**Kick-off: inline planetary gearbox for NEMA 34 stepper motors**

Builders of packaging lines and light machine tools use our NEMA 34 motors. They need more torque at the shaft than the motor gives, and a motor that feels less of the load's inertia. We will offer a planetary gearbox that bolts between motor and machine. Plan for 5,000 a year.

**Motor side (fixed)**
- Pilot 73.025 mm; four holes of 5.5 to 6.5 mm on a 69.6 mm square.
- Shaft 14 mm, 32 to 37 mm long, with a removable key.
- Motors hold 4.6 to 13 N m; the machine's drive sets the current.

**Machine side (fixed)**
- Locating bore 55 mm, 15 mm deep; four M6 on a 100 mm circle, at the corners.
- Shaft 16 mm with a 5 mm parallel key to DIN 6885 and an M5 end thread. It ends 52 mm from the machine's face, for pulleys up to 30 mm wide.

**Targets**
- Ratio exactly 20:1, so that positions stay in whole steps.
- 50 N m rated and 80 N m in short peaks, with a 500 N side load at the pulley's middle, 36 mm from the face.
- 20,000 hours at 50 N m and 3,000 rpm in.
- Output backlash at most 30 arcmin; no free end play at the shaft.
- No wider than the motor's 86 mm frame; at most 90 mm from motor face to machine face.
- At most 2.2 kg.
- IP65 as installed, because lines are hosed down.
- Works in any position, with no oil to check.
- A fitter can change the motor with hand tools without opening the gear space.

**Who makes it**
We are a mid-sized drive maker with our own machining, gear cutting, grinding and assembly. Outside firms supply castings, forgings, mouldings, sheet and wire parts, sintered parts, heat treatment, coating and catalogue parts.

---

**What the shaft and the motor ask of the gears**

At 90% efficiency, 80 N m out needs 80 / (20 × 0.9) = 4.4 N m in; rated torque needs 2.8 N m. The output turns at 150 rpm. The fixed gear takes the difference, 80 − 4 = 76 N m. The motor's own reaction of 4 N m joins it in the body, so the front flange passes 80 N m to the machine. The pulley's side load acts 36 mm ahead of the mounting face, so the output bearings see a long lever.

**1. Two stages in one ring**

A single stage needs a ring with 19 times the sun's teeth. With an 18-tooth sun that is 342 teeth, or 274 mm at module 0.8, against an 86 mm frame. Two stages of 5:1 and 4:1 share one ring of 72 teeth: 1 + 72/18 = 5 and 1 + 72/24 = 4.

The 4:1 stage goes last. Its sun carries 20 N m on a 9.6 mm radius and four planets share it: 521 N per mesh. With 5:1 last, the sun carries 16 N m on 7.2 mm. Only three planets space evenly there, as (72 + 18)/4 is not whole, so each mesh takes 741 N.

The second planets are 10.4 mm wide. Their contact stress at peak is about 0.418 × √(53 N/mm × 206,000 / 1.64 mm) = 1,080 MPa, which calls for case-hardened 16MnCr5 in suns and planets.

**2. The ring gear is the middle of the body**

The ring is 42CrMo4, 35 mm long, with a band of 83.4 mm diameter between two aluminium housings. Four M5 screws on a 70 mm circle run through it. A separate ring inside those screws would have only 2.4 mm of steel outside its tooth roots. The price is mass: the ring weighs about 0.65 kg, a third of the gearbox.

Two 5 mm spring pins take the torque into the front housing: 80,000 / (2 × 35) = 1,140 N each, against 8.8 kN in single shear.

**3. Planets on pins held at one end**

A second plate on each carrier would add at least 8 mm and leave 1 mm of the length limit. It isn't needed. A second-stage pin carries 80,000 / (4 × 19.2) = 1,040 N, 5.7 mm from the carrier; on 8 mm diameter that bends it at 118 MPa, against over 500 MPa in fatigue for hardened 100Cr6.

- The first planets have pressed-in needle bearings, 8 × 12 × 8 mm. In the second stage, with C about 2.6 kN, they would last (2,600/650)^(10/3) = 102 million turns, or 3,800 hours at 450 rpm.
- The second planets therefore run on 8 × 12 × 10 mm needle cages without rings. With C = 4.84 kN: (4,840/650)^(10/3) million turns at 450 rpm is about 29,700 hours. The pin and the planet's bore become raceways, so the bore needs Ra 0.2 and gauging on every piece.
- The first carrier has no bearing. Its planets and the second sun's mesh centre it.
- A spring-steel washer behind each planet set is keyed into the ring's teeth. End play in the stack totals 0.6 mm.

**4. A short shaft bearing that must not rock**

A 6203 and a 16005 sit on either side of a 1.5 mm ledge, their middles 11.5 mm apart. Left loose, they would carry 500 × 30 / 11.5 = 1,300 N at the rear and 1,800 N in front; the 6203 (C 9.55 kN) would then last about 16,500 hours. Preloaded back to back with 350 N, their load centres lie 20 mm apart, the front one about 26 mm from the pulley's middle. The loads fall to about 500 × 26 / 20 = 650 N at the rear and 1,150 N in front. The preload also removes end play. A graded shim under a circlip sets it.

Shaft and second carrier are one piece of 42CrMo4. At the keyway, taken as a 13 mm round, 80 N m gives 185 MPa in shear.

**5. Gripping the motor shaft without a second coupling**

A coupling with another 13 mm clamp would bring the length to 94 mm. Instead the input hub swallows the motor shaft. One M5 screw closes two jaws on it, reached through a plugged 8 mm hole on the motor's side of the input bearing. At 9 N m a screw of class 12.9 pulls about 9 kN; two faces with friction of 0.12 on a 7 mm radius hold 15 N m, less what it takes to bend the jaws onto the shaft, against 4.4 N m. That loss must be worked out, and class 12.9 isn't in the parts list yet.

The motor's bearings locate the hub along the axis, so the 6804 around it may slide 0.2 mm. The sun is a separate piece, because it needs a hard case and the hub doesn't.

**6. Keeping grease in**

Grease suits any position. O-rings sit under both seams, squeezed 22%, and the 6203 and 6804 have rubber seals. The motor joint has no seal of its own: whoever fits the motor closes it with the flange sealant that comes with the gearbox.

**How each piece is made at 5,000 a year**

- Housings: die-cast A380, painted. Casting forms the pockets, bosses and slots; it asks for 1 to 2.5° of draft and 0.4 mm of stock where fits are turned.
- Output shaft: forged, then turned and ground. A 54 mm bar would lose four fifths of its weight as chips.
- Ring: tempered tube, turned, broached and nitrided. The teeth run straight through for the broach.
- Suns and planets: turned, hobbed, case-hardened, ground.
- First carrier: turned 42CrMo4 with a broached spline. The hub is turned from the same steel, milled and slit.
- Planet pins: 100Cr6, cold-headed and ground.
- Wear and support washers: stamped from spring strip.
- Bought: bearings, thrust washers, shims, circlips, spring pins, screws, O-rings, key, plug and flange sealant.

**Order of assembly**

1. Drive the spring pins into the front housing and press in the 16005.
2. Press the pins into the output carrier and its shaft through the bearing.
3. Press on the 6203, gauge the end play, and fit shim and circlip.
4. Press the ring gear with its O-rings onto the spring pins.
5. Add thrust washers, cages, second planets, grease and a wear washer.
6. Fit the first carrier with its sun and pins, then its washers, the planets with their needle bearings, grease and the other wear washer.
7. Press the first sun onto the hub and start the clamp screw. Fit the bearing, support washer and bore circlip into the rear housing, then the hub and its circlip.
8. Close the body, tighten the four screws crosswise, and fit plug and key. Pack the flange sealant with the gearbox.

**Check against the brief**

- Ratio: met, 5 × 4 = 20.
- Motor fit: met. The recess is 73.05 mm for a 73.025 mm pilot, four M5 threads sit on the 69.6 mm square, and the hub's floor lies 37.5 mm from the motor face, for shafts up to 37 mm. The motor's key must come out.
- Machine fit: met at nominal size. The boss is 55 × 12 mm, the slots are at least 6.6 mm wide, and the shaft ends at 52 mm. The boss's and shaft's tolerances are still to be set.
- Width: met. Flanges drawn at 86 mm would leave nothing to spare for the castings' tolerance and the paint, so both are 85.4 mm: 85.4 + 0.35 + 2 × 0.1 = 85.95 mm at most. The barrel is 83.4 mm, because at 84 mm the rear one's cast root would overhang its flange and lock in the die. This thins the walls to about 1.6 mm outside the flanges' pockets and 1.3 mm outside the room for the body screws' heads.
- Length: met, 81 mm against 90 mm.
- Mass: met, 1.9 kg against 2.2 kg.
- 80 N m with 500 N: to be tested. At peak the key presses the pulley at 10,000 N / (25 × 1.7 mm) = 235 MPa, so the pulley should be steel. Tooth roots, and the keyway's fatigue with bending and notch, need calculating before release.
- Life: to be tested. The shortest calculated bearing life is the second cages' 29,700 hours; the supplier must confirm their rating. A planet that carries 13% over its share falls below 20,000, so the sharing must be calculated, and a larger cage fitted if it is worse. At 90% efficiency 87 W turns to heat; the running temperature isn't known yet and must be worked out.
- Backlash: to be tested. The teeth alone give about 18 arcmin; with bearing play the estimate is 24.
- End play: to be tested on each unit. The preload removes it, but shim grades 0.02 mm apart let the preload vary.
- IP65 as installed: missed as supplied. Whoever fits the motor must seal its flange; the other seals are to be tested. A flange sealant that parts again with hand tools comes with each gearbox (the parts list still lacks it), must be renewed at every motor change and is to be tested with them; a rubber gasket could let the motor tilt against the rigid hub.
- Any position: met, with grease; whether it lasts 20,000 hours at the running temperature is to be tested.
- Motor change: met, through the plug hole.
- Volume: processes suit 5,000 a year; not costed.

One weakness stays with the user: even the smallest motor, at 4.6 N m, can exceed the gears' peak, so the drive's current must hold every motor to 4.4 N m, or nearer 80 / 20 = 4 N m if the gears lose less than 10%. The gearbox's instructions must state this limit.

design.py (build123d, millimetres) builds the pieces and their assembly, and ends with product, the parts list, where each made piece names the folder of its shop programs. Its other words: bodies: what moves as one, the first standing still; joins: how the copies of a body hold; joints: a tree, each at 0 in the pose drawn; couples: gears, screws, belts and cables; order: each copy with the way it comes from, and how far; show: about six seconds of the product at work; stands: false if it is held, hung or bolted down; mounted: what a wall, door or bench holds; planet: wheels on a carrier; yearly: how many are made in a year; spec: the ratings, loads, sizes and flows of such a product; tolerances: datums, sizes and fits that matter, by piece.

FILE: design.py
"""Two-stage 20:1 planetary gearbox for a NEMA 34 stepper motor.

The z of each made piece lies along the gearbox axis and points to the output; its x points up.
"""
from collections import namedtuple
from math import acos, degrees, radians, tan

from build123d import *


# Body
FLANGE, BODY_D, LENGTH = 85.4, 83.4, 81  # cast 0.35 over size and painted, the flanges still stay within the motor's 86
FRONT_L, BAND_L = 28, 19  # front housing, and the ring gear's band between the seams
REAR_L = LENGTH - FRONT_L - BAND_L
FRONT_T, FRONT_CORNER, REAR_T, REAR_CORNER = 10, 5, 9, 7
BARREL_STEP = REAR_T + 3  # the rear barrel is turned as far as this fine step
BOSS_D, BOSS_H, RECESS_D, RECESS_DEPTH = 55, 12, 73, 2
SLOT_CIRCLE, SLOT_W, SLOT_TRAVEL = 100, 6.6, 3  # for M6 bolts with washers; the slots are narrowest under the washers
MOTOR_PITCH, MOTOR_THREAD, MOTOR_SINK = 69.6, 5, 6  # NEMA 34 mount: M5 passes a motor's holes of 5.5 to 6.5
PILOT_D, PILOT_DEPTH = 73.05, 4  # NEMA 34 mount
HUB_BORE, MOTOR_SHAFT_ROOM = 14.025, 37.5  # 14 F7, for NEMA 34 shafts of 14 x 32 to 37 only, with the key taken out
SPIGOT_D, SPIGOT_FIT, FRONT_SPIGOT, REAR_SPIGOT = 78, 0.04, 10, 6
RING_L = FRONT_SPIGOT + BAND_L + REAR_SPIGOT
SEAM_GAP = 0.1  # the ring seats on its ground ends
CORD, GLAND_D, GLAND_L = 1.5, 80.3, 2  # an O-ring 77 x 1.5 under each seam, squeezed 22%
BAND = (REAR_SPIGOT + SEAM_GAP, REAR_SPIGOT + BAND_L - SEAM_GAP)
SEAM, EDGE, ROOT = 0.3, 0.6, 0.5  # chamfers at the seams and on other turned edges; radius in turned corners
PRESS, PIN_PRESS = 0.02, 0.025  # interference of press fits, and of the planet pins
JOURNAL_FIT, SEAT_FIT, SEAT_PLAY = 0.005, 0.01, 0.012  # journals k5, the output's seats M7, the input's sliding seat H7
SCREW_CIRCLE, SCREW_D, SCREW_L, SCREW_HOLE, SCREW_SPOT = 70, 5, 50, 5.5, 9  # body screws, 10.5 deep in their threads
SCREW_CORE, SCREW_TAP, SCREW_DRILL = 4.2, 12, 13.5  # M5 tap drill, and depths
RING_PIN_D, RING_PIN_L, RING_PIN_HOLE = 5, 20, 11  # two spring pins take the ring's torque to the front housing
PLUG_HOLE, PLUG_SPOT, PLUG_SEAT = 8, 10, 38  # a torque driver's 1/4 inch bit reaches the clamp screw through it

# Die castings
STOCK, WALL, RIB = 0.4, 4, 3
CAST_EDGE, BLEND = 0.8, 1  # radii on edges, and where the barrel meets each flange
BARREL_DRAFT, FLANGE_DRAFT, CORE_DRAFT = 1, 1.5, 2.5
SCREW_BOSS, HEAD_ROOM, WEB = 9.5, 10, 4.5
FRONT_POCKET, REAR_POCKET = (39, 25, 8, 3), (38.5, 21, 15, 4)  # in the flanges' rear faces: x, y, length, width

# Gears: 20 degree spur teeth, 5:1 then 4:1 in one ring, for 50 N m rated and 80 N m in short peaks
MODULE, PRESSURE_ANGLE, THINNING = 0.8, 20, 0.04
RING_TEETH, RING_BORE = 72, 56.4
SUN_TEETH, PLANETS = {1: 18, 2: 24}, {1: 3, 2: 4}
PLANET_TEETH = {s: (RING_TEETH - z) // 2 for s, z in SUN_TEETH.items()}
RATIO = {s: 1 + RING_TEETH / z for s, z in SUN_TEETH.items()}
ORBIT = {s: MODULE * (z + PLANET_TEETH[s]) / 2 for s, z in SUN_TEETH.items()}
PIN_D, PIN_L, PIN_LEAD = 8, {1: 12.5, 2: 18.7}, 0.2  # and the lead-in of their holes
CUP_D, CUP_W, CUP_SUNK = 12, 8, 0.2  # the first planets' needle bearings HK0808
NEEDLE_D, NEEDLES, CUP_WALL, THRUST_D = 1.5, 15, 0.5, 14  # and the thrust washers
CAGE_D, CAGE_W, CAGE_NEEDLES, CAGE_NEEDLE_L = 12, 10, 9, 7.8  # the second planets' needle cages K 8 x 12 x 10
PLANET_BORE = {1: CUP_D - PRESS, 2: CAGE_D + 0.01}  # the cup's seat N6, and the cage's raceway G6
PLANET_W = {1: CUP_W + 2 * CUP_SUNK, 2: CAGE_W + 2 * CUP_SUNK}
PLANET_HUB_D, PLANET_HUB_H = 15, {1: 1.2, 2: 0}  # the first planets' hubs stand out on both sides of their teeth
CARRIER_D, CARRIER_T = {1: 52, 2: 54}, {1: 4, 2: 8}
SUN_W, SUN_GAP = {1: 7.5, 2: 11.2}, 0.8
SPLINE_D, SPLINE_BORE = 19.4, 18.1  # the second sun's teeth, topped, are its spline
STUB_D, STUB_L = 8, 3  # the first sun's ground press seat, which centres it
DRIVE_D, DRIVE_PLAY, DRIVE_FLATS, FLAT_FIT = 7.8, 0.1, 5.5, 0.01  # it is driven by two flats, and is tight between them
WASHER_T, PLAY = 0.5, 0.2  # PLAY is the end play at each of three places in the gear stack
WEAR_D, WEAR_BORE, TABS, TAB_H, TAB_ROOT, TAB_TIP = 56, 22, 6, 1.2, 1.6, 0.8  # tabs key the wear washers in the ring's teeth

# Output shaft: keyed shaft 16, key to DIN 6885, end thread M5
SHAFT_D, SHAFT_END, TIP_CHAMFER = 16, 52, 0.8
KEY_W, KEY_L, KEY_DEPTH, KEY_BACK, KEY_RUN = 5, 30, 3, 1, 2
END_THREAD, END_TAP, END_DRILL = 5, 12.5, 17  # depths
CENTRE_D, CENTRE_SINK, CENTRE_L = 2, 4.25, 4.5  # centre hole DIN 332 A2 in the carrier
OUT_BORE, OUT_D, OUT_W = 17, 40, 12  # bearing 6203
BACK_BORE, BACK_D, BACK_W = 25, 47, 8  # bearing 16005 at the carrier
LEDGE_D, LEDGE_T, SHOULDER_D, SHOULDER_H, STEP_R = 36, 1.5, 29, 0.5, 1.2  # and the fillet between the two journals
RELIEF = 0.4  # grinding reliefs lie so far under a journal's diameter
# The two bearings are preloaded back to back with 350 N, which takes out their clearance and sets their load centres 20 apart:
# each inner ring is drawn in by DRAW, and held there by a shim under the circlip, picked from grades 0.02 apart
DRAW, SHIM_D, SHIM_T = 0.08, 24, 0.5

# Input hub
IN_BORE, IN_D, IN_W, LIP_D, LIP_T = 20, 32, 7, 29, 2.5  # bearing 6804 and the lip ahead of it
FLOAT = 0.2  # its outer ring slides so far, and leaves it to the motor's bearings to locate the hub
SUPPORT_BORE, SUPPORT_D = 28.5, 31.7  # the washer that keeps the circlip's lugs off the inner ring
NECK_D, NECK_L, COLLAR_D, COLLAR_L = 22, 6.5, 36, 13
SLIT, CLAMP_X, CLAMP_SEAT, CLAMP_L = 1, 12, 5, 16
CLAMP_Z, CROSS_SLIT_Z = -NECK_L - COLLAR_L / 2, -NECK_L + 0.5

# Circlips to DIN 471 (on shafts) and DIN 472 (in bores)
Clip = namedtuple("Clip", "groove slot thick lug back hole gap")
OUT_CLIP = Clip(16.2, 1.1, 1, 3.8, 2.3, 1.7, 3.3)
IN_CLIP = Clip(19, 1.3, 1.2, 4, 2.6, 2, 3.6)
REAR_CLIP = Clip(33.7, 1.3, 1.2, 5.4, 3.2, 2.5, 6.6)

# Where the rear faces lie along the axis, from the mounting face
Z_RING = -FRONT_L - BAND_L - REAR_SPIGOT
Z_SHIM, Z_BACK = BOSS_H - DRAW, BOSS_H - OUT_W - LEDGE_T - BACK_W
Z_CARRIER = {2: Z_BACK - SHOULDER_H - CARRIER_T[2]}
Z_CARRIER[1] = Z_CARRIER[2] - PLANET_W[2] - 2 * (WASHER_T + PLAY) - CARRIER_T[1]
Z_PLANET = {s: z - WASHER_T - PLANET_W[s] for s, z in Z_CARRIER.items()}
Z_WEAR = {s: z - PLAY - WASHER_T for s, z in Z_PLANET.items()}
Z_SUN_1 = Z_CARRIER[1] - SUN_GAP - SUN_W[1]
Z_HUB = Z_WEAR[1] - LIP_T - IN_W

# The same places on single pieces, each from its own origin
FRONT_SEAT, FRONT_LEDGE, FRONT_HUB_END = -FRONT_L + FRONT_SPIGOT, BOSS_H - OUT_W, Z_BACK + 0.2
REAR_SEAT, REAR_NOSE, REAR_BEARING = REAR_L - REAR_SPIGOT, LENGTH + Z_WEAR[1], LENGTH + Z_HUB
REAR_WEB, REAR_GROOVE, PLUG_Z = REAR_SEAT - WEB - STOCK, REAR_BEARING - FLOAT - WASHER_T, REAR_BEARING + CLAMP_Z
SHAFT_TIP, SHAFT_GROOVE = SHAFT_END - Z_BACK, Z_SHIM - Z_BACK + SHIM_T + OUT_CLIP.thick - OUT_CLIP.slot
JOURNAL_L, KEY_Z = SHAFT_GROOVE + OUT_CLIP.slot + 1.5, SHAFT_TIP - KEY_BACK - KEY_L / 2
HUB_END, HUB_NOSE, HUB_FLOOR = -NECK_L - COLLAR_L, Z_SUN_1 - Z_HUB, MOTOR_SHAFT_ROOM - REAR_BEARING
STUB_END, HUB_TIP = HUB_NOSE + STUB_L - 0.1, HUB_NOSE + SUN_W[1] + SUN_GAP / 2
ON_FLOOR = (Align.CENTER, Align.CENTER, Align.MIN)


def lean(height, angle=CORE_DRAFT):
    return height * tan(radians(angle))


def polar(radius, angle):
    return Vector(radius, 0).rotate(Axis.Z, angle)


def diagonals(circle):
    return PolarLocations(circle / 2, 4, start_angle=45)


def ring_pins():
    return PolarLocations(SCREW_CIRCLE / 2, 2)


def planet_pins(stage):
    return PolarLocations(ORBIT[stage], PLANETS[stage])


def revolved(*corners):
    """A half section of (radius, z) or (radius, z, corner radius), turned about z."""
    with BuildPart() as body:
        with BuildSketch(Plane.XZ) as section:
            Polygon(*[c[:2] for c in corners], align=None)
            for r, z, radius in [c for c in corners if len(c) == 3]:
                fillet(section.vertices().sort_by_distance((r, z, 0))[0], radius)
        revolve(axis=Axis.Z)
    return body.part


def sleeve(bore, outside, z, length):
    return revolved((bore / 2, z), (outside / 2, z), (outside / 2, z + length), (bore / 2, z + length))


def squared(body, parting, corner, back):
    """Trims a round casting to the square flange, drafted from the parting, and rounds the flange's back edge."""
    with BuildPart() as casting:
        add(body)
        with BuildSketch(Plane.XY.offset(parting)):
            RectangleRounded(FLANGE, FLANGE, corner)
        square = extrude(amount=REAR_L, both=True, taper=FLANGE_DRAFT, mode=Mode.PRIVATE)
        add(sleeve(0, 3 * FLANGE, -abs(back) - 2, 2 * abs(back) + 4) - square, mode=Mode.SUBTRACT)
        fillet(casting.edges(Select.NEW).filter_by_position(Axis.Z, back - 3, back + 3), CAST_EDGE)
    return casting.part


def pockets(x, y, length, width, depth):
    """The eight pockets that core out a flange, from their floors upward."""
    with BuildPart() as cores:
        with BuildSketch():
            with PolarLocations(x, 4), GridLocations(0, 2 * y, 1, 2):
                SlotOverall(length, width, rotation=90)
        extrude(amount=depth, taper=-CORE_DRAFT)
        fillet(cores.edges().group_by(Axis.Z)[0], 1)
    return cores.part


def mounting_slots():
    """The pins that core them, from the flange's back to its face."""
    with BuildPart() as cores:
        with BuildSketch(Plane.XY.offset(-FRONT_T)):
            with diagonals(SLOT_CIRCLE):
                SlotCenterToCenter(SLOT_TRAVEL, SLOT_W)
        extrude(amount=FRONT_T + 1, taper=-CORE_DRAFT)
    return cores.part


def gland(z, way):
    """The bored mouth of a housing at z, with the O-ring's room and its lead-in; the bore goes on along way."""
    bore, skirt, floor = GLAND_D / 2, SPIGOT_D / 2, z + way * GLAND_L
    return [(bore + 0.35, z), (bore, z + way * 0.8), (bore, floor, 0.25), (skirt + 0.2, floor), (skirt, floor + way * 0.2)]


def toothed(teeth, low, high, root, crest, thinning):
    """Involute flanks from radius low to high, joined by arcs through root and crest. A tooth lies on +x."""
    alpha = radians(PRESSURE_ANGLE)
    base = base_radius(teeth)
    half = 90 / teeth + degrees(tan(alpha) - alpha - thinning / (MODULE * teeth))
    radii = [low + (high - low) * (k / 4) ** 2 for k in range(5)]
    flank = [(r, half - degrees(tan(acos(base / r)) - acos(base / r))) for r in radii]
    up, down = [polar(r, -angle) for r, angle in flank], [polar(r, angle) for r, angle in flank]
    with BuildLine() as tooth:
        Spline(up)
        ThreePointArc(up[-1], polar(crest, 0), down[-1])
        Spline(down)
        ThreePointArc(down[0], polar(root, 180 / teeth), up[0].rotate(Axis.Z, 360 / teeth))
    with BuildSketch() as outline:
        make_face([place * edge for place in PolarLocations(0, teeth) for edge in tooth.edges()])
    return outline.sketch


def base_radius(teeth):
    return polar(MODULE * teeth / 2, PRESSURE_ANGLE).X


def tip_d(teeth):
    return MODULE * (teeth + 2)


def spur(teeth, low, high):
    """A gear between two heights, the ends of its teeth chamfered to slide into mesh."""
    tip = tip_d(teeth) / 2
    with BuildPart() as gear:
        extrude(toothed(teeth, base_radius(teeth), tip, MODULE * (teeth / 2 - 1.25), tip, THINNING), high + 1, both=True)
        add(revolved((0, low), (tip - SEAM, low), (tip + SEAM, low + 2 * SEAM), (tip + SEAM, high - 2 * SEAM), (tip - SEAM, high), (0, high)),
            mode=Mode.INTERSECT)
    return gear.part


def ring_teeth():
    return toothed(RING_TEETH, RING_BORE / 2, tip_d(RING_TEETH) / 2, RING_BORE / 2, MODULE * (RING_TEETH / 2 + 1.25), -THINNING)


def spline_hole():
    return Rot(Z=180 / SUN_TEETH[2]) * toothed(SUN_TEETH[2], SPLINE_BORE / 2, SPLINE_D / 2, SPLINE_BORE / 2, SPLINE_D / 2, THINNING)


def two_flats():
    with BuildSketch() as section:
        Circle(DRIVE_D / 2)
        Rectangle(2 * DRIVE_D, DRIVE_FLATS, mode=Mode.INTERSECT)
    return section.sketch


def tabbed_disc():
    with BuildSketch() as disc:
        Circle(WEAR_D / 2)
        with PolarLocations(WEAR_D / 2, TABS):
            Polygon((-1, -TAB_ROOT / 2), (-0.1, -TAB_ROOT / 2), (TAB_H, -TAB_TIP / 2), (TAB_H, TAB_TIP / 2), (-0.1, TAB_ROOT / 2), (-1, TAB_ROOT / 2), align=None)
        fillet(disc.vertices(), WASHER_T / 2)
    return disc.sketch


def front_casting():
    """As it leaves the die. The origin is on the mounting face."""
    seat, end, floor, top = FRONT_SEAT - STOCK, -FRONT_L - STOCK, -RECESS_DEPTH - RIB, BOSS_H + STOCK
    bore, hub, boss, skirt = OUT_D / 2 - STOCK, BACK_D / 2 + WALL, BOSS_D / 2 + STOCK, SPIGOT_D / 2 - STOCK
    back, ledge, step, mouth = BACK_D / 2 - STOCK, LEDGE_D / 2 - STOCK, FRONT_LEDGE - LEDGE_T - STOCK, GLAND_D / 2 - STOCK
    places = [*diagonals(SCREW_CIRCLE), *ring_pins()]
    body = revolved(
        (bore, top), (boss, top), (boss + lean(top + RECESS_DEPTH, FLANGE_DRAFT), -RECESS_DEPTH, CAST_EDGE),
        (RECESS_D / 2 - 0.4, -RECESS_DEPTH, CAST_EDGE), (RECESS_D / 2 + 0.1, STOCK),
        (FLANGE, STOCK), (FLANGE, -FRONT_T), (BODY_D / 2 + lean(FRONT_L - FRONT_T, BARREL_DRAFT), -FRONT_T, BLEND),
        (BODY_D / 2, end), (mouth, end), (mouth - 0.2, end + GLAND_L, ROOT), (skirt, end + GLAND_L), (skirt - lean(floor - end, FLANGE_DRAFT), floor, 1),
        (hub + lean(floor - FRONT_HUB_END), floor, 1), (hub, FRONT_HUB_END), (back, FRONT_HUB_END), (back - lean(step - FRONT_HUB_END), step, ROOT),
        (ledge, step), (ledge - 0.3, STOCK), (bore - lean(BOSS_H, FLANGE_DRAFT), STOCK, ROOT))
    with BuildPart() as casting:
        add(squared(body, STOCK, FRONT_CORNER, -FRONT_T))
        with BuildSketch(Plane.XY.offset(seat)):  # bosses for screws and pins
            with Locations(places):
                Circle(SCREW_BOSS / 2)
                Rectangle(SCREW_BOSS / 2, SCREW_BOSS, align=(Align.MIN, Align.CENTER))
        extrude(amount=floor - seat + 1, taper=-FLANGE_DRAFT)
        fillet(casting.edges(Select.NEW), CAST_EDGE)
        with BuildSketch(Plane.XY.offset(FRONT_HUB_END + 1)):  # ribs tie them to the hub
            with Locations(places):
                Rectangle(SCREW_CIRCLE / 2 - hub + 1, RIB, align=(Align.MAX, Align.CENTER))
        extrude(amount=floor - FRONT_HUB_END, taper=-CORE_DRAFT)
        fillet(casting.edges(Select.NEW), CAST_EDGE)
        with Locations((0, 0, seat)), Locations(places):  # cored leads of their holes
            Cone(1.9, 1.4, RING_PIN_HOLE, align=ON_FLOOR, mode=Mode.SUBTRACT)
        with Locations(Pos(Z=-RIB) * Rot(X=180)):
            add(pockets(*FRONT_POCKET, FRONT_T - RIB + 1), mode=Mode.SUBTRACT)
        add(mounting_slots(), mode=Mode.SUBTRACT)
    return casting.part


def make_front_housing():
    boss, seat, back, skirt = BOSS_D / 2, (OUT_D - SEAT_FIT) / 2, (BACK_D - SEAT_FIT) / 2, SPIGOT_D / 2
    with BuildPart() as housing:
        add(front_casting())
        # turned bright, through the paint: boss and mounting face
        add(revolved((0, BOSS_H), (boss - EDGE, BOSS_H), (boss, BOSS_H - EDGE), (boss, -ROOT, ROOT), (boss + 2, -ROOT), (boss + 2, 0),
                     (FLANGE, 0), (FLANGE, BOSS_H + 1), (0, BOSS_H + 1)), mode=Mode.SUBTRACT)
        # bored: bearing seats, seat of the ring gear, its spigot and its O-ring
        add(revolved((0, BOSS_H), (seat + SEAM, BOSS_H), (seat, BOSS_H - SEAM), (seat, FRONT_LEDGE, 0.25), (LEDGE_D / 2, FRONT_LEDGE),
                     (LEDGE_D / 2, FRONT_LEDGE - LEDGE_T), (back, FRONT_LEDGE - LEDGE_T, 0.25), (back, FRONT_HUB_END + SEAM), (back + SEAM, FRONT_HUB_END),
                     (back + SEAM, FRONT_SEAT), (skirt, FRONT_SEAT, ROOT), *gland(-FRONT_L, 1)[::-1],
                     (BODY_D / 2 - SEAM, -FRONT_L), (BODY_D / 2 + SEAM, -FRONT_L + 2 * SEAM), (BODY_D / 2 + SEAM, -FRONT_L - 1),
                     (0, -FRONT_L - 1)), mode=Mode.SUBTRACT)
        with Locations((0, 0, FRONT_SEAT)), diagonals(SCREW_CIRCLE):  # body screws
            Cylinder(SCREW_D / 2, SCREW_TAP, align=ON_FLOOR, mode=Mode.SUBTRACT)
            Cylinder(SCREW_CORE / 2, SCREW_DRILL, align=ON_FLOOR, mode=Mode.SUBTRACT)
        with Locations((0, 0, FRONT_SEAT)), ring_pins():
            Cylinder(RING_PIN_D / 2, RING_PIN_HOLE, align=ON_FLOOR, mode=Mode.SUBTRACT)
    return housing.part


def rear_casting():
    """As it leaves the die. The origin is on the motor face."""
    seat, end, nose, lip = REAR_SEAT + STOCK, REAR_L + STOCK, REAR_NOSE + STOCK, REAR_BEARING + IN_W - STOCK
    bore, hub, skirt, room = IN_D / 2 - STOCK, IN_D / 2 + WALL, SPIGOT_D / 2 - STOCK, PILOT_D / 2 - STOCK
    barrel, mouth, land = (BODY_D + STOCK) / 2, GLAND_D / 2 - STOCK, SCREW_CIRCLE / 2 - 4.5
    body = revolved(
        (room, -STOCK), (FLANGE, -STOCK), (FLANGE, REAR_T), (barrel + lean(REAR_L - REAR_T, BARREL_DRAFT), REAR_T, BLEND), (barrel, end),
        (mouth, end), (mouth - 0.2, end - GLAND_L, ROOT), (skirt, end - GLAND_L), (skirt - 0.3, seat, CAST_EDGE),
        (land + 1, seat), (land, seat - 1), (hub + 0.4, seat - 1, 1.5), (hub, nose), (LIP_D / 2 - STOCK, nose), (LIP_D / 2 - STOCK - 0.3, lip),
        (bore - lean(lip - REAR_WEB, 2), lip), (bore, REAR_WEB), (room - lean(REAR_WEB, FLANGE_DRAFT), REAR_WEB, 1.5))
    with BuildPart() as casting:
        add(squared(body, -STOCK, REAR_CORNER, REAR_T))
        with BuildSketch(Plane.XY.offset(REAR_WEB)):  # room for the body screws' heads
            with diagonals(SCREW_CIRCLE):
                Circle(HEAD_ROOM / 2)
        extrude(amount=-REAR_WEB - 1, taper=-2, mode=Mode.SUBTRACT)
        with Locations(Pos(Z=REAR_T - RIB) * Rot(X=180)):
            add(pockets(*REAR_POCKET, REAR_T - RIB + 1), mode=Mode.SUBTRACT)
        with GridLocations(MOTOR_PITCH, MOTOR_PITCH, 2, 2):  # cored, countersunk leads of the tapped holes
            add(revolved((0, -STOCK), (1.4, -STOCK), (1.8, REAR_T - 1.2), (MOTOR_SINK / 2, REAR_T), (0, REAR_T)), mode=Mode.SUBTRACT)
    return casting.part


def make_rear_housing():
    pilot, seat, skirt, barrel, lip = PILOT_D / 2, (IN_D + SEAT_PLAY) / 2, SPIGOT_D / 2, BODY_D / 2, REAR_BEARING + IN_W
    with BuildPart() as housing:
        add(rear_casting())
        # turned: the barrel; and motor face, pilot, bearing seat, nose, seat of the ring gear, its spigot and its O-ring
        add(revolved((0, -1), (FLANGE, -1), (FLANGE, 0), (pilot + EDGE, 0), (pilot, EDGE), (pilot, PILOT_DEPTH, ROOT), (seat + 1, PILOT_DEPTH),
                     (seat + 1, REAR_WEB - 0.5), (seat, REAR_WEB + 0.5), (seat, lip, 0.25), (LIP_D / 2, lip), (LIP_D / 2, REAR_NOSE),
                     (seat + 8, REAR_NOSE), (seat + 8, REAR_SEAT), (skirt, REAR_SEAT, ROOT), *gland(REAR_L, -1)[::-1],
                     (barrel - SEAM, REAR_L), (barrel, REAR_L - SEAM), (barrel, BARREL_STEP + 0.5), (barrel + 1, BARREL_STEP - 0.5),
                     (barrel + 1, REAR_NOSE + 2), (0, REAR_NOSE + 2)), mode=Mode.SUBTRACT)
        add(sleeve(0, REAR_CLIP.groove, REAR_GROOVE - REAR_CLIP.slot, REAR_CLIP.slot), mode=Mode.SUBTRACT)
        with Locations((0, 0, REAR_T)), GridLocations(MOTOR_PITCH, MOTOR_PITCH, 2, 2):
            Hole(MOTOR_THREAD / 2, REAR_T)
        with Locations(Pos(Z=REAR_WEB) * Rot(X=180)), diagonals(SCREW_CIRCLE):  # spot-faced for the heads
            CounterBoreHole(SCREW_HOLE / 2, SCREW_SPOT / 2, STOCK, WEB + 1)
        with Locations(Plane.XZ * Pos(CLAMP_X, PLUG_Z, barrel + 2)):  # in line with the clamp screw
            CounterBoreHole(PLUG_HOLE / 2, PLUG_SPOT / 2, barrel + 2 - PLUG_SEAT, 14)
    return housing.part


def make_ring_gear():
    band, spigot, bore, (rear, front) = BODY_D / 2, (SPIGOT_D - SPIGOT_FIT) / 2, RING_BORE / 2, BAND
    with BuildPart() as ring:
        add(revolved((bore - EDGE, 2 * EDGE), (bore + EDGE, 0), (spigot - EDGE, 0), (spigot, EDGE), (spigot, rear, ROOT), (band - SEAM, rear),
                     (band, rear + SEAM), (band, front - SEAM), (band - SEAM, front), (spigot, front, ROOT), (spigot, RING_L - EDGE),
                     (spigot - EDGE, RING_L), (bore - EDGE, RING_L)))
        with diagonals(SCREW_CIRCLE):
            Hole(SCREW_HOLE / 2)
        with ring_pins():
            Hole(RING_PIN_D / 2)
        extrude(ring_teeth(), RING_L, mode=Mode.SUBTRACT)
    return ring.part


def make_output_shaft():
    """The origin is level with the rear of the carrier bearing's outer ring."""
    disc, shaft, back = CARRIER_D[2] / 2, SHAFT_D / 2, -SHOULDER_H - CARRIER_T[2]
    big, journal, hole = (BACK_BORE + JOURNAL_FIT) / 2, (OUT_BORE + JOURNAL_FIT) / 2, (PIN_D - PIN_PRESS) / 2
    with BuildPart() as output:  # one forging with the second carrier
        add(revolved((0, back), (disc - EDGE, back), (disc, back + EDGE), (disc, -SHOULDER_H - EDGE), (disc - EDGE, -SHOULDER_H),
                     (SHOULDER_D / 2, -SHOULDER_H), (SHOULDER_D / 2, DRAW), (big, DRAW), (big, BACK_W - SEAM), (big - SEAM, BACK_W),
                     (journal, BACK_W, STEP_R), (journal, JOURNAL_L - SEAM), (shaft, JOURNAL_L + SEAM),
                     (shaft, SHAFT_TIP - TIP_CHAMFER), (shaft - TIP_CHAMFER, SHAFT_TIP), (0, SHAFT_TIP)))
        add(sleeve(OUT_CLIP.groove, SHOULDER_D, SHAFT_GROOVE, OUT_CLIP.slot), mode=Mode.SUBTRACT)
        add(sleeve(BACK_BORE - RELIEF, SHOULDER_D, DRAW, OUT_CLIP.slot), mode=Mode.SUBTRACT)
        with BuildSketch(Plane.YZ.offset(shaft - KEY_DEPTH)):  # the keyway's round end breaks through the tip
            with Locations((0, KEY_Z + KEY_RUN / 2)):
                SlotOverall(KEY_L + KEY_RUN, KEY_W - PRESS, rotation=90)
        extrude(amount=KEY_DEPTH, mode=Mode.SUBTRACT)
        with Locations((0, 0, SHAFT_TIP)):
            CounterSinkHole(END_THREAD / 2, END_THREAD / 2 + SEAM, END_TAP, 60)
            Hole(SCREW_CORE / 2, END_DRILL)
        with Locations(Pos(Z=back) * Rot(X=180)):
            CounterSinkHole(CENTRE_D / 2, CENTRE_SINK / 2, CENTRE_L, 60)
            with planet_pins(2):
                CounterSinkHole(hole, hole + PIN_LEAD, -back, 90)
    return output.part


def make_first_carrier():
    hole = (PIN_D - PIN_PRESS) / 2
    with BuildPart() as carrier:
        Cylinder(CARRIER_D[1] / 2, CARRIER_T[1], align=ON_FLOOR)
        chamfer(carrier.edges().filter_by(GeomType.CIRCLE), EDGE)
        with Locations((0, 0, CARRIER_T[1])):  # lead-in for the sun
            CounterSinkHole(SPLINE_BORE / 2 - 1, SPLINE_D / 2 + PIN_LEAD, counter_sink_angle=90)
        extrude(spline_hole(), CARRIER_T[1], mode=Mode.SUBTRACT)
        with Locations(Rot(X=180)), planet_pins(1):
            CounterSinkHole(hole, hole + PIN_LEAD, counter_sink_angle=90)
    return carrier.part


def make_first_sun():
    """The stub's chamfered flats turn it into line, and are 2 mm in before the press seat grips."""
    seat = STUB_D / 2
    with BuildPart() as sun:
        add(spur(SUN_TEETH[1], 0, SUN_W[1]))
        add(revolved((0, 0), (seat + SEAM, 0), (seat, SEAM), (seat, STUB_L), (0, STUB_L + seat)), mode=Mode.SUBTRACT)
        extrude(two_flats(), SUN_W[1], mode=Mode.SUBTRACT)
    return sun.part


def make_second_sun():
    with BuildPart() as sun:
        add(spur(SUN_TEETH[2], 0, CARRIER_T[1] + SUN_W[2]))
        add(revolved((SPLINE_D / 2 - SEAM, 0), (SPLINE_D, 0), (SPLINE_D, CARRIER_T[1]), ((SPLINE_D + PRESS) / 2, CARRIER_T[1]),
                     ((SPLINE_D + PRESS) / 2, SEAM)), mode=Mode.SUBTRACT)
    return sun.part


def planet(stage):
    seat, width = PLANET_BORE[stage] / 2, PLANET_W[stage]
    with BuildPart() as gear:
        add(spur(PLANET_TEETH[stage], PLANET_HUB_H[stage], width - PLANET_HUB_H[stage]))
        Cylinder(PLANET_HUB_D / 2, width, align=ON_FLOOR)
        with Locations(Pos(Z=width), Rot(X=180)):
            CounterSinkHole(seat, seat + SEAM, counter_sink_angle=90)
    return gear.part


def pin(stage):
    with BuildPart() as rod:
        Cylinder(PIN_D / 2, PIN_L[stage], align=ON_FLOOR)
        chamfer(rod.edges().filter_by(GeomType.CIRCLE), SEAM)
    return rod.part


def make_first_planet():
    return planet(1)


def make_second_planet():
    return planet(2)


def make_first_pin():
    return pin(1)


def make_second_pin():
    return pin(2)


def make_input_hub():
    """The origin is at the bearing shoulder."""
    collar, bore, journal, stub = COLLAR_D / 2, HUB_BORE / 2, (IN_BORE + JOURNAL_FIT) / 2, (STUB_D + PRESS) / 2
    drive, flat = (DRIVE_D - DRIVE_PLAY) / 2, (DRIVE_FLATS + FLAT_FIT) / 2
    with BuildPart() as hub:
        add(revolved((0, HUB_FLOOR), (bore, HUB_FLOOR), (bore, HUB_END + EDGE), (bore + EDGE, HUB_END),
                     (collar - EDGE, HUB_END), (collar, HUB_END + EDGE), (collar, -NECK_L - EDGE), (collar - EDGE, -NECK_L), (NECK_D / 2, -NECK_L, 0.25),
                     (NECK_D / 2, 0), (journal, 0), (journal, HUB_NOSE - SEAM), (journal - SEAM, HUB_NOSE), (stub, HUB_NOSE),
                     (stub, STUB_END - SEAM), (drive, STUB_END), (drive, HUB_TIP - SEAM), (drive - SEAM, HUB_TIP), (0, HUB_TIP)))
        add(sleeve(IN_CLIP.groove, NECK_D, IN_W, IN_CLIP.slot), mode=Mode.SUBTRACT)
        add(sleeve(IN_BORE - RELIEF, NECK_D, 0, IN_CLIP.slot), mode=Mode.SUBTRACT)
        with BuildSketch(Plane.YZ):
            Polygon((flat, STUB_END), (STUB_D, STUB_END), (STUB_D, HUB_TIP), (flat - SEAM, HUB_TIP), (flat, HUB_TIP - SEAM), align=None)
            mirror(about=Plane.YZ)
        extrude(amount=STUB_D, both=True, mode=Mode.SUBTRACT)
        with Locations((0, 0, CROSS_SLIT_Z)):  # the cross slit frees the two jaws
            Box(COLLAR_D, COLLAR_D, SLIT, align=(Align.MIN, Align.CENTER, Align.MIN), mode=Mode.SUBTRACT)
            Box(COLLAR_D, SLIT, COLLAR_D, align=(Align.MIN, Align.CENTER, Align.MAX), mode=Mode.SUBTRACT)
        with Locations(Plane.XZ * Pos(CLAMP_X, CLAMP_Z, collar)):
            CounterBoreHole(SCREW_HOLE / 2, HEAD_ROOM / 2, collar - CLAMP_SEAT, collar)
            Hole(SCREW_D / 2, COLLAR_D)
        with Locations((CLAMP_X, -CLAMP_SEAT, CLAMP_Z)):  # the head's seat is open to the rim
            Box(collar, collar, HEAD_ROOM, align=(Align.MIN, Align.MAX, Align.CENTER), mode=Mode.SUBTRACT)
    return hub.part


def make_wear_washer():
    with BuildPart() as washer:
        extrude(tabbed_disc(), WASHER_T)
        Hole(WEAR_BORE / 2)
    return washer.part


def make_support_washer():
    return sleeve(SUPPORT_BORE, SUPPORT_D, 0, WASHER_T)


# Bought parts
def make_inner_ring(bore, land, width):
    with BuildPart() as ring:
        add(sleeve(bore, land, 0, width))
        chamfer(ring.edges().filter_by(GeomType.CIRCLE), 0.3)
    return ring.part


def make_outer_ring(land, lip, outside, width):
    """With its cage, or its two rubber seals, sunk between the rings."""
    with BuildPart() as ring:  # ring, balls, cage and seals are one solid
        add(sleeve(lip, outside, 0, width))
        chamfer(ring.edges().filter_by(GeomType.CIRCLE).group_by(SortBy.RADIUS)[-1], 0.3)
        add(sleeve(land + 0.2, lip, 0.4, width - 0.8))
    return ring.part


def make_needle_cup(bore, outside, width):
    with BuildPart() as cup:
        Cylinder(outside / 2, width)
        fillet(cup.edges().filter_by(GeomType.CIRCLE), 0.8 * CUP_WALL)
        Cylinder(outside / 2 - CUP_WALL, width - 2 * CUP_WALL, mode=Mode.SUBTRACT)
        Cylinder(bore / 2 + 0.2 * NEEDLE_D, width, mode=Mode.SUBTRACT)  # the lips keep the cage in
    return Pos(0, 0, width / 2) * cup.part


def make_needles(bore, width, count):
    middle, room = (bore + NEEDLE_D) / 2, width - 2 * CUP_WALL
    with BuildPart() as needles:
        Cylinder(middle + 0.25 * NEEDLE_D, room - 0.2)  # the cage
        Cylinder(middle - 0.2 * NEEDLE_D, room, mode=Mode.SUBTRACT)
        with PolarLocations(middle, count):
            Cylinder(NEEDLE_D / 2 - 0.01, room - 0.4 * NEEDLE_D - 0.6)
    return Pos(0, 0, width / 2) * needles.part


def make_needle_cage():
    """It has no rings: its needles roll on the pin and in the planet's bore."""
    needle, middle = (CAGE_D - PIN_D) / 2, (CAGE_D + PIN_D) / 4
    with BuildPart() as cage:
        Cylinder(middle + 0.3 * needle, CAGE_W - 0.2)
        Cylinder(middle - 0.3 * needle, CAGE_W, mode=Mode.SUBTRACT)
        with PolarLocations(middle, CAGE_NEEDLES):
            Cylinder(needle / 2 - 0.01, CAGE_NEEDLE_L)
    return Pos(0, 0, CAGE_W / 2) * cage.part


def make_shaft_circlip(groove, _, thick, lug, back, hole, gap):
    with BuildPart() as clip:
        with BuildSketch():
            with Locations((0, 0.2 * back)):
                Circle(groove / 2 + 0.8 * back)
            Rectangle(gap + 4 * hole, groove, align=(Align.CENTER, Align.MAX))
            Circle(groove / 2 + lug, mode=Mode.INTERSECT)
            Circle(groove / 2, mode=Mode.SUBTRACT)
            Rectangle(gap, groove, align=(Align.CENTER, Align.MAX), mode=Mode.SUBTRACT)
            with Locations((0, -groove / 2 - lug / 3)), GridLocations(gap + 2 * hole, 0, 2, 1):
                Circle(hole / 2, mode=Mode.SUBTRACT)
        extrude(amount=thick)
    return clip.part


def make_bore_circlip(groove, _, thick, lug, back, hole, gap):
    with BuildPart() as clip:
        with BuildSketch():
            Circle(groove / 2)
            with Locations((0, -0.2 * back)):
                Circle(groove / 2 - 0.8 * back, mode=Mode.SUBTRACT)
            Rectangle(gap + 4 * hole, groove, align=(Align.CENTER, Align.MAX))
            Circle(groove / 2, mode=Mode.INTERSECT)
            Circle(groove / 2 - lug, mode=Mode.SUBTRACT)
            Rectangle(gap, groove, align=(Align.CENTER, Align.MAX), mode=Mode.SUBTRACT)
            turn = degrees((gap + 2 * hole) / (groove - lug))
            with PolarLocations(groove / 2 - lug + hole, 2, -90 - turn, 2 * turn, endpoint=True):
                Circle(hole / 2, mode=Mode.SUBTRACT)
        extrude(amount=thick)
    return clip.part


def make_key():
    with BuildPart() as key:
        with BuildSketch():
            SlotOverall(KEY_L, KEY_W)
        extrude(amount=KEY_W)
        chamfer(key.faces().filter_by(Axis.Z).edges(), 0.3)
    return key.part


def make_cap_screw(length):
    with BuildPart() as screw:
        add(revolved((0, -length), (1.9, -length), (2.5, 0.6 - length), (2.5, 0), (4.25, 0), (4.25, 4.5), (3.85, 5), (0, 5)))
        with BuildSketch(Plane.XY.offset(5)):
            RegularPolygon(2, 6, major_radius=False)
        extrude(amount=-2.75, mode=Mode.SUBTRACT)
    return screw.part


def make_ring_pin():
    with BuildPart() as tube:
        with Locations((0, 0, -RING_PIN_L / 2)):
            Cylinder(RING_PIN_D / 2, RING_PIN_L)
            chamfer(tube.edges().filter_by(GeomType.CIRCLE), 1, 0.5)
            Cylinder(RING_PIN_D / 2 - 1, RING_PIN_L, mode=Mode.SUBTRACT)
        with Locations((0, -RING_PIN_D / 2, -RING_PIN_L / 2)):  # the slot lies in the line of the load
            Box(0.6, RING_PIN_D, RING_PIN_L, mode=Mode.SUBTRACT)
    return tube.part


def make_access_plug():
    """Drawn free: its hole squeezes it by 11%."""
    return revolved((0, -4), (3.7, -4), (4.5, -3), (4.5, 0), (4.9, 0), (4.9, 1.5, 0.5), (0, 1.5))


def make_o_ring():
    """Stretched on its spigot."""
    with BuildPart() as ring:
        Torus((SPIGOT_D + GLAND_D) / 4, CORD / 2)
    return ring.part


HEIGHT = FLANGE / 2
GEARBOX = Plane((0, 0, HEIGHT), x_dir=(0, 0, 1), z_dir=(1, 0, 0)).location


def on_axis(z, turn=0):
    return GEARBOX * Pos(Z=z) * Rot(Z=turn)


def on_pins(stage, z):
    return [on_axis(z) * place for place in planet_pins(stage)]

if __name__ == "__main__":
    planets, pins = {1: make_first_planet(), 2: make_second_planet()}, {1: make_first_pin(), 2: make_second_pin()}
    cup, needles = make_needle_cup(PIN_D, CUP_D, CUP_W), {1: make_needles(PIN_D, CUP_W, NEEDLES), 2: make_needle_cage()}
    thrust, wear = sleeve(PIN_D + 0.06, THRUST_D, 0, WASHER_T), make_wear_washer()
    screw, ring_pin, o_ring = make_cap_screw(SCREW_L), make_ring_pin(), make_o_ring()
    assembly = Compound(children=[
        on_axis(0) * make_front_housing(),  # Front housing-1
        on_axis(Z_RING) * make_ring_gear(),  # Ring gear-1
        *[on_axis(z) * o_ring for z in (GLAND_L / 2 - FRONT_L, REAR_L - LENGTH - GLAND_L / 2)],  # O-ring
        *[on_axis(FRONT_SEAT + RING_PIN_L / 2) * place * ring_pin for place in ring_pins()],  # Ring pin
        on_axis(-LENGTH) * make_rear_housing(),  # Rear housing-1
        *[on_axis(Z_RING - WEB) * place * Rot(X=180) * screw for place in diagonals(SCREW_CIRCLE)],  # Body screw
        on_axis(Z_BACK) * make_output_shaft(),  # Output shaft-1
        on_axis(Z_BACK + KEY_Z) * Pos(X=SHAFT_D / 2 - KEY_DEPTH) * Rot(Y=90) * make_key(),  # Key-1
        on_axis(FRONT_LEDGE) * make_outer_ring(24.4, 35.5, OUT_D, OUT_W),  # Output bearing outer-1
        on_axis(FRONT_LEDGE - DRAW) * make_inner_ring(OUT_BORE, 24.4, OUT_W),  # Output bearing inner-1
        on_axis(Z_BACK) * make_outer_ring(33.3, 40.7, BACK_D, BACK_W),  # Carrier bearing outer-1
        on_axis(Z_BACK + DRAW) * make_inner_ring(BACK_BORE, 33.3, BACK_W),  # Carrier bearing inner-1
        on_axis(Z_SHIM) * sleeve(OUT_BORE + 0.1, SHIM_D, 0, SHIM_T),  # Preload shim-1
        on_axis(Z_SHIM + SHIM_T, 45) * make_shaft_circlip(*OUT_CLIP),  # Output circlip-1
        *[place * pins[2] for place in on_pins(2, Z_CARRIER[2] + CARRIER_T[2] - PIN_L[2])],  # Second pin
        *[place * thrust for place in on_pins(2, Z_CARRIER[2] - WASHER_T)],  # Second thrust washer
        *[place * planets[2] for place in on_pins(2, Z_PLANET[2])],  # Second planet
        *[place * needles[2] for place in on_pins(2, Z_PLANET[2] + CUP_SUNK)],  # Second needles
        on_axis(Z_CARRIER[1], 180 / SUN_TEETH[2]) * make_second_sun(),  # Second sun-1
        on_axis(Z_CARRIER[1]) * make_first_carrier(),  # First carrier-1
        *[place * pins[1] for place in on_pins(1, Z_CARRIER[1] + CARRIER_T[1] - PIN_L[1])],  # First pin
        *[place * thrust for place in on_pins(1, Z_CARRIER[1] - WASHER_T)],  # First thrust washer
        *[place * planets[1] for place in on_pins(1, Z_PLANET[1])],  # First planet
        *[place * cup for place in on_pins(1, Z_PLANET[1] + CUP_SUNK)],  # First needle cup
        *[place * needles[1] for place in on_pins(1, Z_PLANET[1] + CUP_SUNK)],  # First needles
        *[on_axis(Z_WEAR[s]) * wear for s in (1, 2)],  # Wear washer
        on_axis(Z_SUN_1) * make_first_sun(),  # First sun-1
        on_axis(Z_HUB) * make_input_hub(),  # Input hub-1
        on_axis(Z_HUB) * Plane.XZ.location * Pos(CLAMP_X, CLAMP_Z, CLAMP_SEAT) * make_cap_screw(CLAMP_L),  # Clamp screw-1
        on_axis(Z_HUB) * make_outer_ring(23.8, 29, IN_D, IN_W),  # Input bearing outer-1
        on_axis(Z_HUB) * make_inner_ring(IN_BORE, 23.8, IN_W),  # Input bearing inner-1
        on_axis(Z_HUB + IN_W) * make_shaft_circlip(*IN_CLIP),  # Input circlip-1
        on_axis(Z_HUB - FLOAT - WASHER_T) * make_support_washer(),  # Support washer-1
        on_axis(REAR_GROOVE - LENGTH - REAR_CLIP.thick) * make_bore_circlip(*REAR_CLIP),  # Rear bore circlip-1
        on_axis(-LENGTH) * Plane.XZ.location * Pos(CLAMP_X, PLUG_Z, PLUG_SEAT) * make_access_plug(),  # Access plug-1
    ])


def made(folder, material, finish):
    return {"folder": folder, "material": material, "finish": finish}


def clip(name, finish="blackened spring steel"):
    return {"bought": name, "material": "spring steel", "finish": finish, "flexible": True}


def bearing(name, kind, finish):
    bought = {"bought": f"deep groove ball bearing {kind}", "material": "bearing steel 100Cr6"}
    return {f"{name} outer": {**bought, "finish": finish}, f"{name} inner": {**bought, "finish": "ground steel"}}


def shim(bore, outside, thick):
    return {"bought": f"shim ring {bore} x {outside} x {thick}, steel, DIN 988", "material": "steel strip, cold rolled", "finish": "steel"}


def copies(name, count):
    return [f"{name}-{k + 1}" for k in range(count)]


def in_stage(stage, *parts):
    return [name for part in parts for name in copies(f"{STAGES[stage][0]} {part}", PLANETS[stage])]


def hinge(name, on, at=(0, 0, HEIGHT)):
    return {"name": name, "type": "hinge", "on": on, "moves": name, "at": list(at), "axis": [1, 0, 0]}


def put(names, way, travel):
    return {"put": names, "from": way, "travel": travel}


GEAR_STEEL, ALLOY_STEEL = "case-hardening steel 16MnCr5", "alloy steel 42CrMo4"
FRONT, REAR, FAR_SIDE = [1, 0, 0], [-1, 0, 0], [0, 1, 0]
STAGES = {1: ("First", "input", "carrier", "First carrier-1"), 2: ("Second", "carrier", "output", "Output shaft-1")}
HK = f"drawn cup needle bearing HK{PIN_D:02}{CUP_W:02}, {PIN_D} x {CUP_D} x {CUP_W}"
CAGE = f"needle bearing K {PIN_D} x {CAGE_D} x {CAGE_W} TN, roller and cage assembly, C 4.84 kN"
EACH = [(s, k, *STAGES[s]) for s in STAGES for k in range(1, PLANETS[s] + 1)]


def first_planet_steps():
    """Washers onto the pins; then needle bearings into the planets, and planets onto the pins."""
    groups = [{"group": f"{name} planet {k}",
               "steps": [{"put": [f"{name} planet-{k}"]}, put([f"{name} needle cup-{k}", f"{name} needles-{k}"], REAR, 12)]}
              for s, k, name, *_ in EACH if s == 1]
    return [put(in_stage(1, "thrust washer"), REAR, 38), *groups, *[put(["@" + group["group"]], REAR, 38) for group in groups]]


product = {
    "name": "NEMA 34 planetary gearbox, 20:1",
    "yearly": 5000,
    "pieces": {
        "Front housing": made("front_housing", "aluminium A380", "black paint"),  # its turned face and boss are bright
        "Rear housing": made("rear_housing", "aluminium A380", "black paint"),
        "Ring gear": made("ring_gear", ALLOY_STEEL, "black paint"),  # only the band is painted
        "Output shaft": made("output_shaft", ALLOY_STEEL, "ground steel"),  # the forging comes quenched and tempered, 30 HRC
        "Input hub": made("input_hub", ALLOY_STEEL, "steel"),
        "First carrier": made("first_carrier", ALLOY_STEEL, "steel"),
        "First sun": made("first_sun", GEAR_STEEL, "steel"),
        "Second sun": made("second_sun", GEAR_STEEL, "steel"),
        "First planet": made("first_planet", GEAR_STEEL, "steel"),
        "Second planet": made("second_planet", GEAR_STEEL, "steel"),
        "First pin": made("first_pin", "bearing steel 100Cr6", "ground steel"),
        "Second pin": made("second_pin", "bearing steel 100Cr6", "ground steel"),
        "Wear washer": made("wear_washer", "spring steel", "steel"),
        "Support washer": made("support_washer", "spring steel", "steel"),
        # The outer rings are bright steel and only their seals are black
        **bearing("Output bearing", "6203-2RS C3, 17 x 40 x 12", "black rubber"),
        **bearing("Carrier bearing", "16005 C3, 25 x 47 x 8", "ground steel"),
        **bearing("Input bearing", "6804-2RS C3, 20 x 32 x 7", "black rubber"),
        **{name: {"bought": kind, "material": "bearing steel 100Cr6", "finish": "bright steel"}
           for name, kind in (("First needle cup", HK), ("First needles", HK), ("Second needles", CAGE))},
        **{f"{STAGES[s][0]} thrust washer": shim(PIN_D, THRUST_D, WASHER_T) for s in STAGES},
        "Preload shim": shim(OUT_BORE, SHIM_D, SHIM_T),
        "O-ring": {"bought": "ORING 77x1.5", "material": "rubber NBR", "finish": "black rubber"},
        "Output circlip": clip("shaft circlip DIN 471 17 x 1, groove 16.2 x 1.1", "bright steel"),
        "Input circlip": clip("shaft circlip DIN 471 20 x 1.2, groove 19 x 1.3"),
        "Rear bore circlip": clip("bore circlip DIN 472 32 x 1.2, groove 33.7 x 1.3"),
        "Key": {"bought": "parallel key DIN6885 A 5 x 5 x 30, steel C45", "material": "steel C45", "finish": "bright steel"},
        "Ring pin": {"bought": "slotted spring pin ISO 8752 5 x 20, heavy duty, 17.54 kN", "material": "spring steel", "finish": "oiled spring steel"},
        "Body screw": {"bought": "ISO4762 M5x50"},
        "Clamp screw": {"bought": "ISO4762 M5x16"},
        "Access plug": {"bought": "rubber blanking plug for an 8 mm hole", "material": "rubber NBR", "finish": "black rubber"},
    },
    "bodies": {
        "housing": ["Front housing-1"],
        "input": ["Input hub-1", "First sun-1", "Clamp screw-1", "Input bearing inner-1", "Input circlip-1"],
        "carrier": ["First carrier-1", "Second sun-1", *in_stage(1, "pin", "needles", "thrust washer")],
        "output": ["Output shaft-1", "Key-1", "Output circlip-1", "Preload shim-1", "Output bearing inner-1", "Carrier bearing inner-1",
                   *in_stage(2, "pin", "needles", "thrust washer")],
        **{f"planet {s}{k}": [f"{name} planet-{k}", *([f"{name} needle cup-{k}"] if s == 1 else [])] for s, k, name, *_ in EACH},
    },
    # The key is tight between its keyway's flanks only; all five screws are set with thread lock
    "joins": [
        ["First sun-1", "Input hub-1", "press"], ["Second sun-1", "First carrier-1", "press"], ["Key-1", "Output shaft-1", "press"],
        ["Input bearing inner-1", "Input hub-1", "press"], ["Access plug-1", "Rear housing-1", "press"],
        ["Output bearing outer-1", "Front housing-1", "press"], ["Output bearing inner-1", "Output shaft-1", "press"],
        ["Carrier bearing outer-1", "Front housing-1", "press"], ["Carrier bearing inner-1", "Output shaft-1", "press"],
        *[[name, seat, "press"] for name in copies("Ring pin", 2) for seat in ("Front housing-1", "Ring gear-1")],
        ["Output circlip-1", "Output shaft-1", "snap"], ["Input circlip-1", "Input hub-1", "snap"],
        ["Rear bore circlip-1", "Rear housing-1", "snap"],
        *[[f"{name} pin-{k}", carrier, "press"] for s, k, name, _, _, carrier in EACH],
        *[[f"{name} needle cup-{k}", f"{name} planet-{k}", "press"] for s, k, name, *_ in EACH if s == 1],
    ],
    # The first carrier has no bearing: it floats, centred by its meshes
    "joints": [
        hinge("input", "housing", (Z_HUB + IN_W / 2, 0, HEIGHT)), hinge("carrier", "housing", (Z_CARRIER[1], 0, HEIGHT)), hinge("output", "housing"),
        *[hinge(f"planet {s}{k}", carrier, on_pins(s, Z_PLANET[s] + PLANET_W[s] / 2)[k - 1].position) for s, k, _, _, carrier, _ in EACH],
    ],
    "couples": [
        *[{"follows": carrier, "drive": sun, "ratio": 1 / RATIO[s], "between": [f"{name} planet-1", f"{name} sun-1"], "planet": True}
          for s, (name, sun, carrier, _) in STAGES.items()],
        *[{"follows": f"planet {s}{k}", "drive": carrier, "ratio": -RING_TEETH / PLANET_TEETH[s],
           "between": [f"{name} planet-{k}", "Ring gear-1"], "planet": True} for s, k, name, _, carrier, _ in EACH],
    ],
    # Grease goes in with each planet set and on the O-rings
    "order": [
        {"put": ["Front housing-1"]},
        put(copies("Ring pin", 2), REAR, 22),
        put(["Carrier bearing outer-1", "Carrier bearing inner-1"], REAR, 30),
        {"group": "output", "steps": [{"put": ["Output shaft-1"]}, put(in_stage(2, "pin"), REAR, 10)]},
        put(["@output"], REAR, 85),
        put(["Output bearing outer-1", "Output bearing inner-1"], FRONT, 55),
        put(["Preload shim-1"], FRONT, 42),
        put(["Output circlip-1"], FRONT, 42),
        {"group": "ring", "steps": [{"put": ["Ring gear-1"]}, put(["O-ring-1"], FRONT, 12), put(["O-ring-2"], REAR, 8)]},
        put(["@ring"], REAR, 18),
        *[put(in_stage(2, part), REAR, 38) for part in ("thrust washer", "needles", "planet")],
        put(["Wear washer-2"], REAR, 26),
        {"group": "carrier", "steps": [{"put": ["First carrier-1"]}, put(["Second sun-1"], FRONT, 8), put(in_stage(1, "pin"), REAR, 8)]},
        put(["@carrier"], REAR, 38),
        *first_planet_steps(),
        put(["Wear washer-1"], REAR, 12),
        {"group": "hub", "steps": [{"put": ["Input hub-1"]}, put(["First sun-1"], FRONT, 12), put(["Clamp screw-1"], FAR_SIDE, 32)]},
        {"group": "input", "steps": [
            {"put": ["Rear housing-1"]}, put(["Input bearing outer-1", "Input bearing inner-1"], REAR, 40), put(["Support washer-1"], REAR, 32),
            put(["Rear bore circlip-1"], REAR, 32), put(["@hub"], REAR, 52), put(["Input circlip-1"], FRONT, 15)]},
        put(["@input"], REAR, 22),
        put(copies("Body screw", 4), REAR, 75),
        put(["Access plug-1"], FAR_SIDE, 10),
        put(["Key-1"], [0, 0, 1], 6),
    ],
    "tolerances": {"Second planet": {"features": [{"at": [PLANET_BORE[2] / 2, 0, PLANET_W[2] / 2], "size": [-0.004, 0.007], "ra": 0.2}]}},  # the raceway, 12 G6
    "show": [{"move": {"input": 360 * RATIO[1] * RATIO[2]}, "seconds": 6, "steady": True}],
    "stands": False,
    "mounted": ["Front housing-1"],
    "spec": {
        "size": [LENGTH + SHAFT_END, FLANGE, FLANGE],
        "mates": [["Rear housing-1", "NEMA 34 mount"], ["Output shaft-1", "keyed shaft 16"], ["Front housing-1", "PCD 100"]],
        "grams": 1900,
        "ip": 65,  # of the gear space, by the two O-rings and the bearings' seals; whoever fits the motor seals its flange
        "work": [{"drive": "input", "by": "motor", "out": "output", "travel": 360 / RATIO[1] / RATIO[2], "newtons": 50000, "rated": 4500}],
        "loads": [{"joint": "output", "newton_metres": 80},  # the peak; the motor's current is limited to it
                  {"on": "Output shaft-1", "newtons": 500, "way": [0, 0, -1], "at": [Z_BACK + KEY_Z, 0, HEIGHT]}],
    },
}
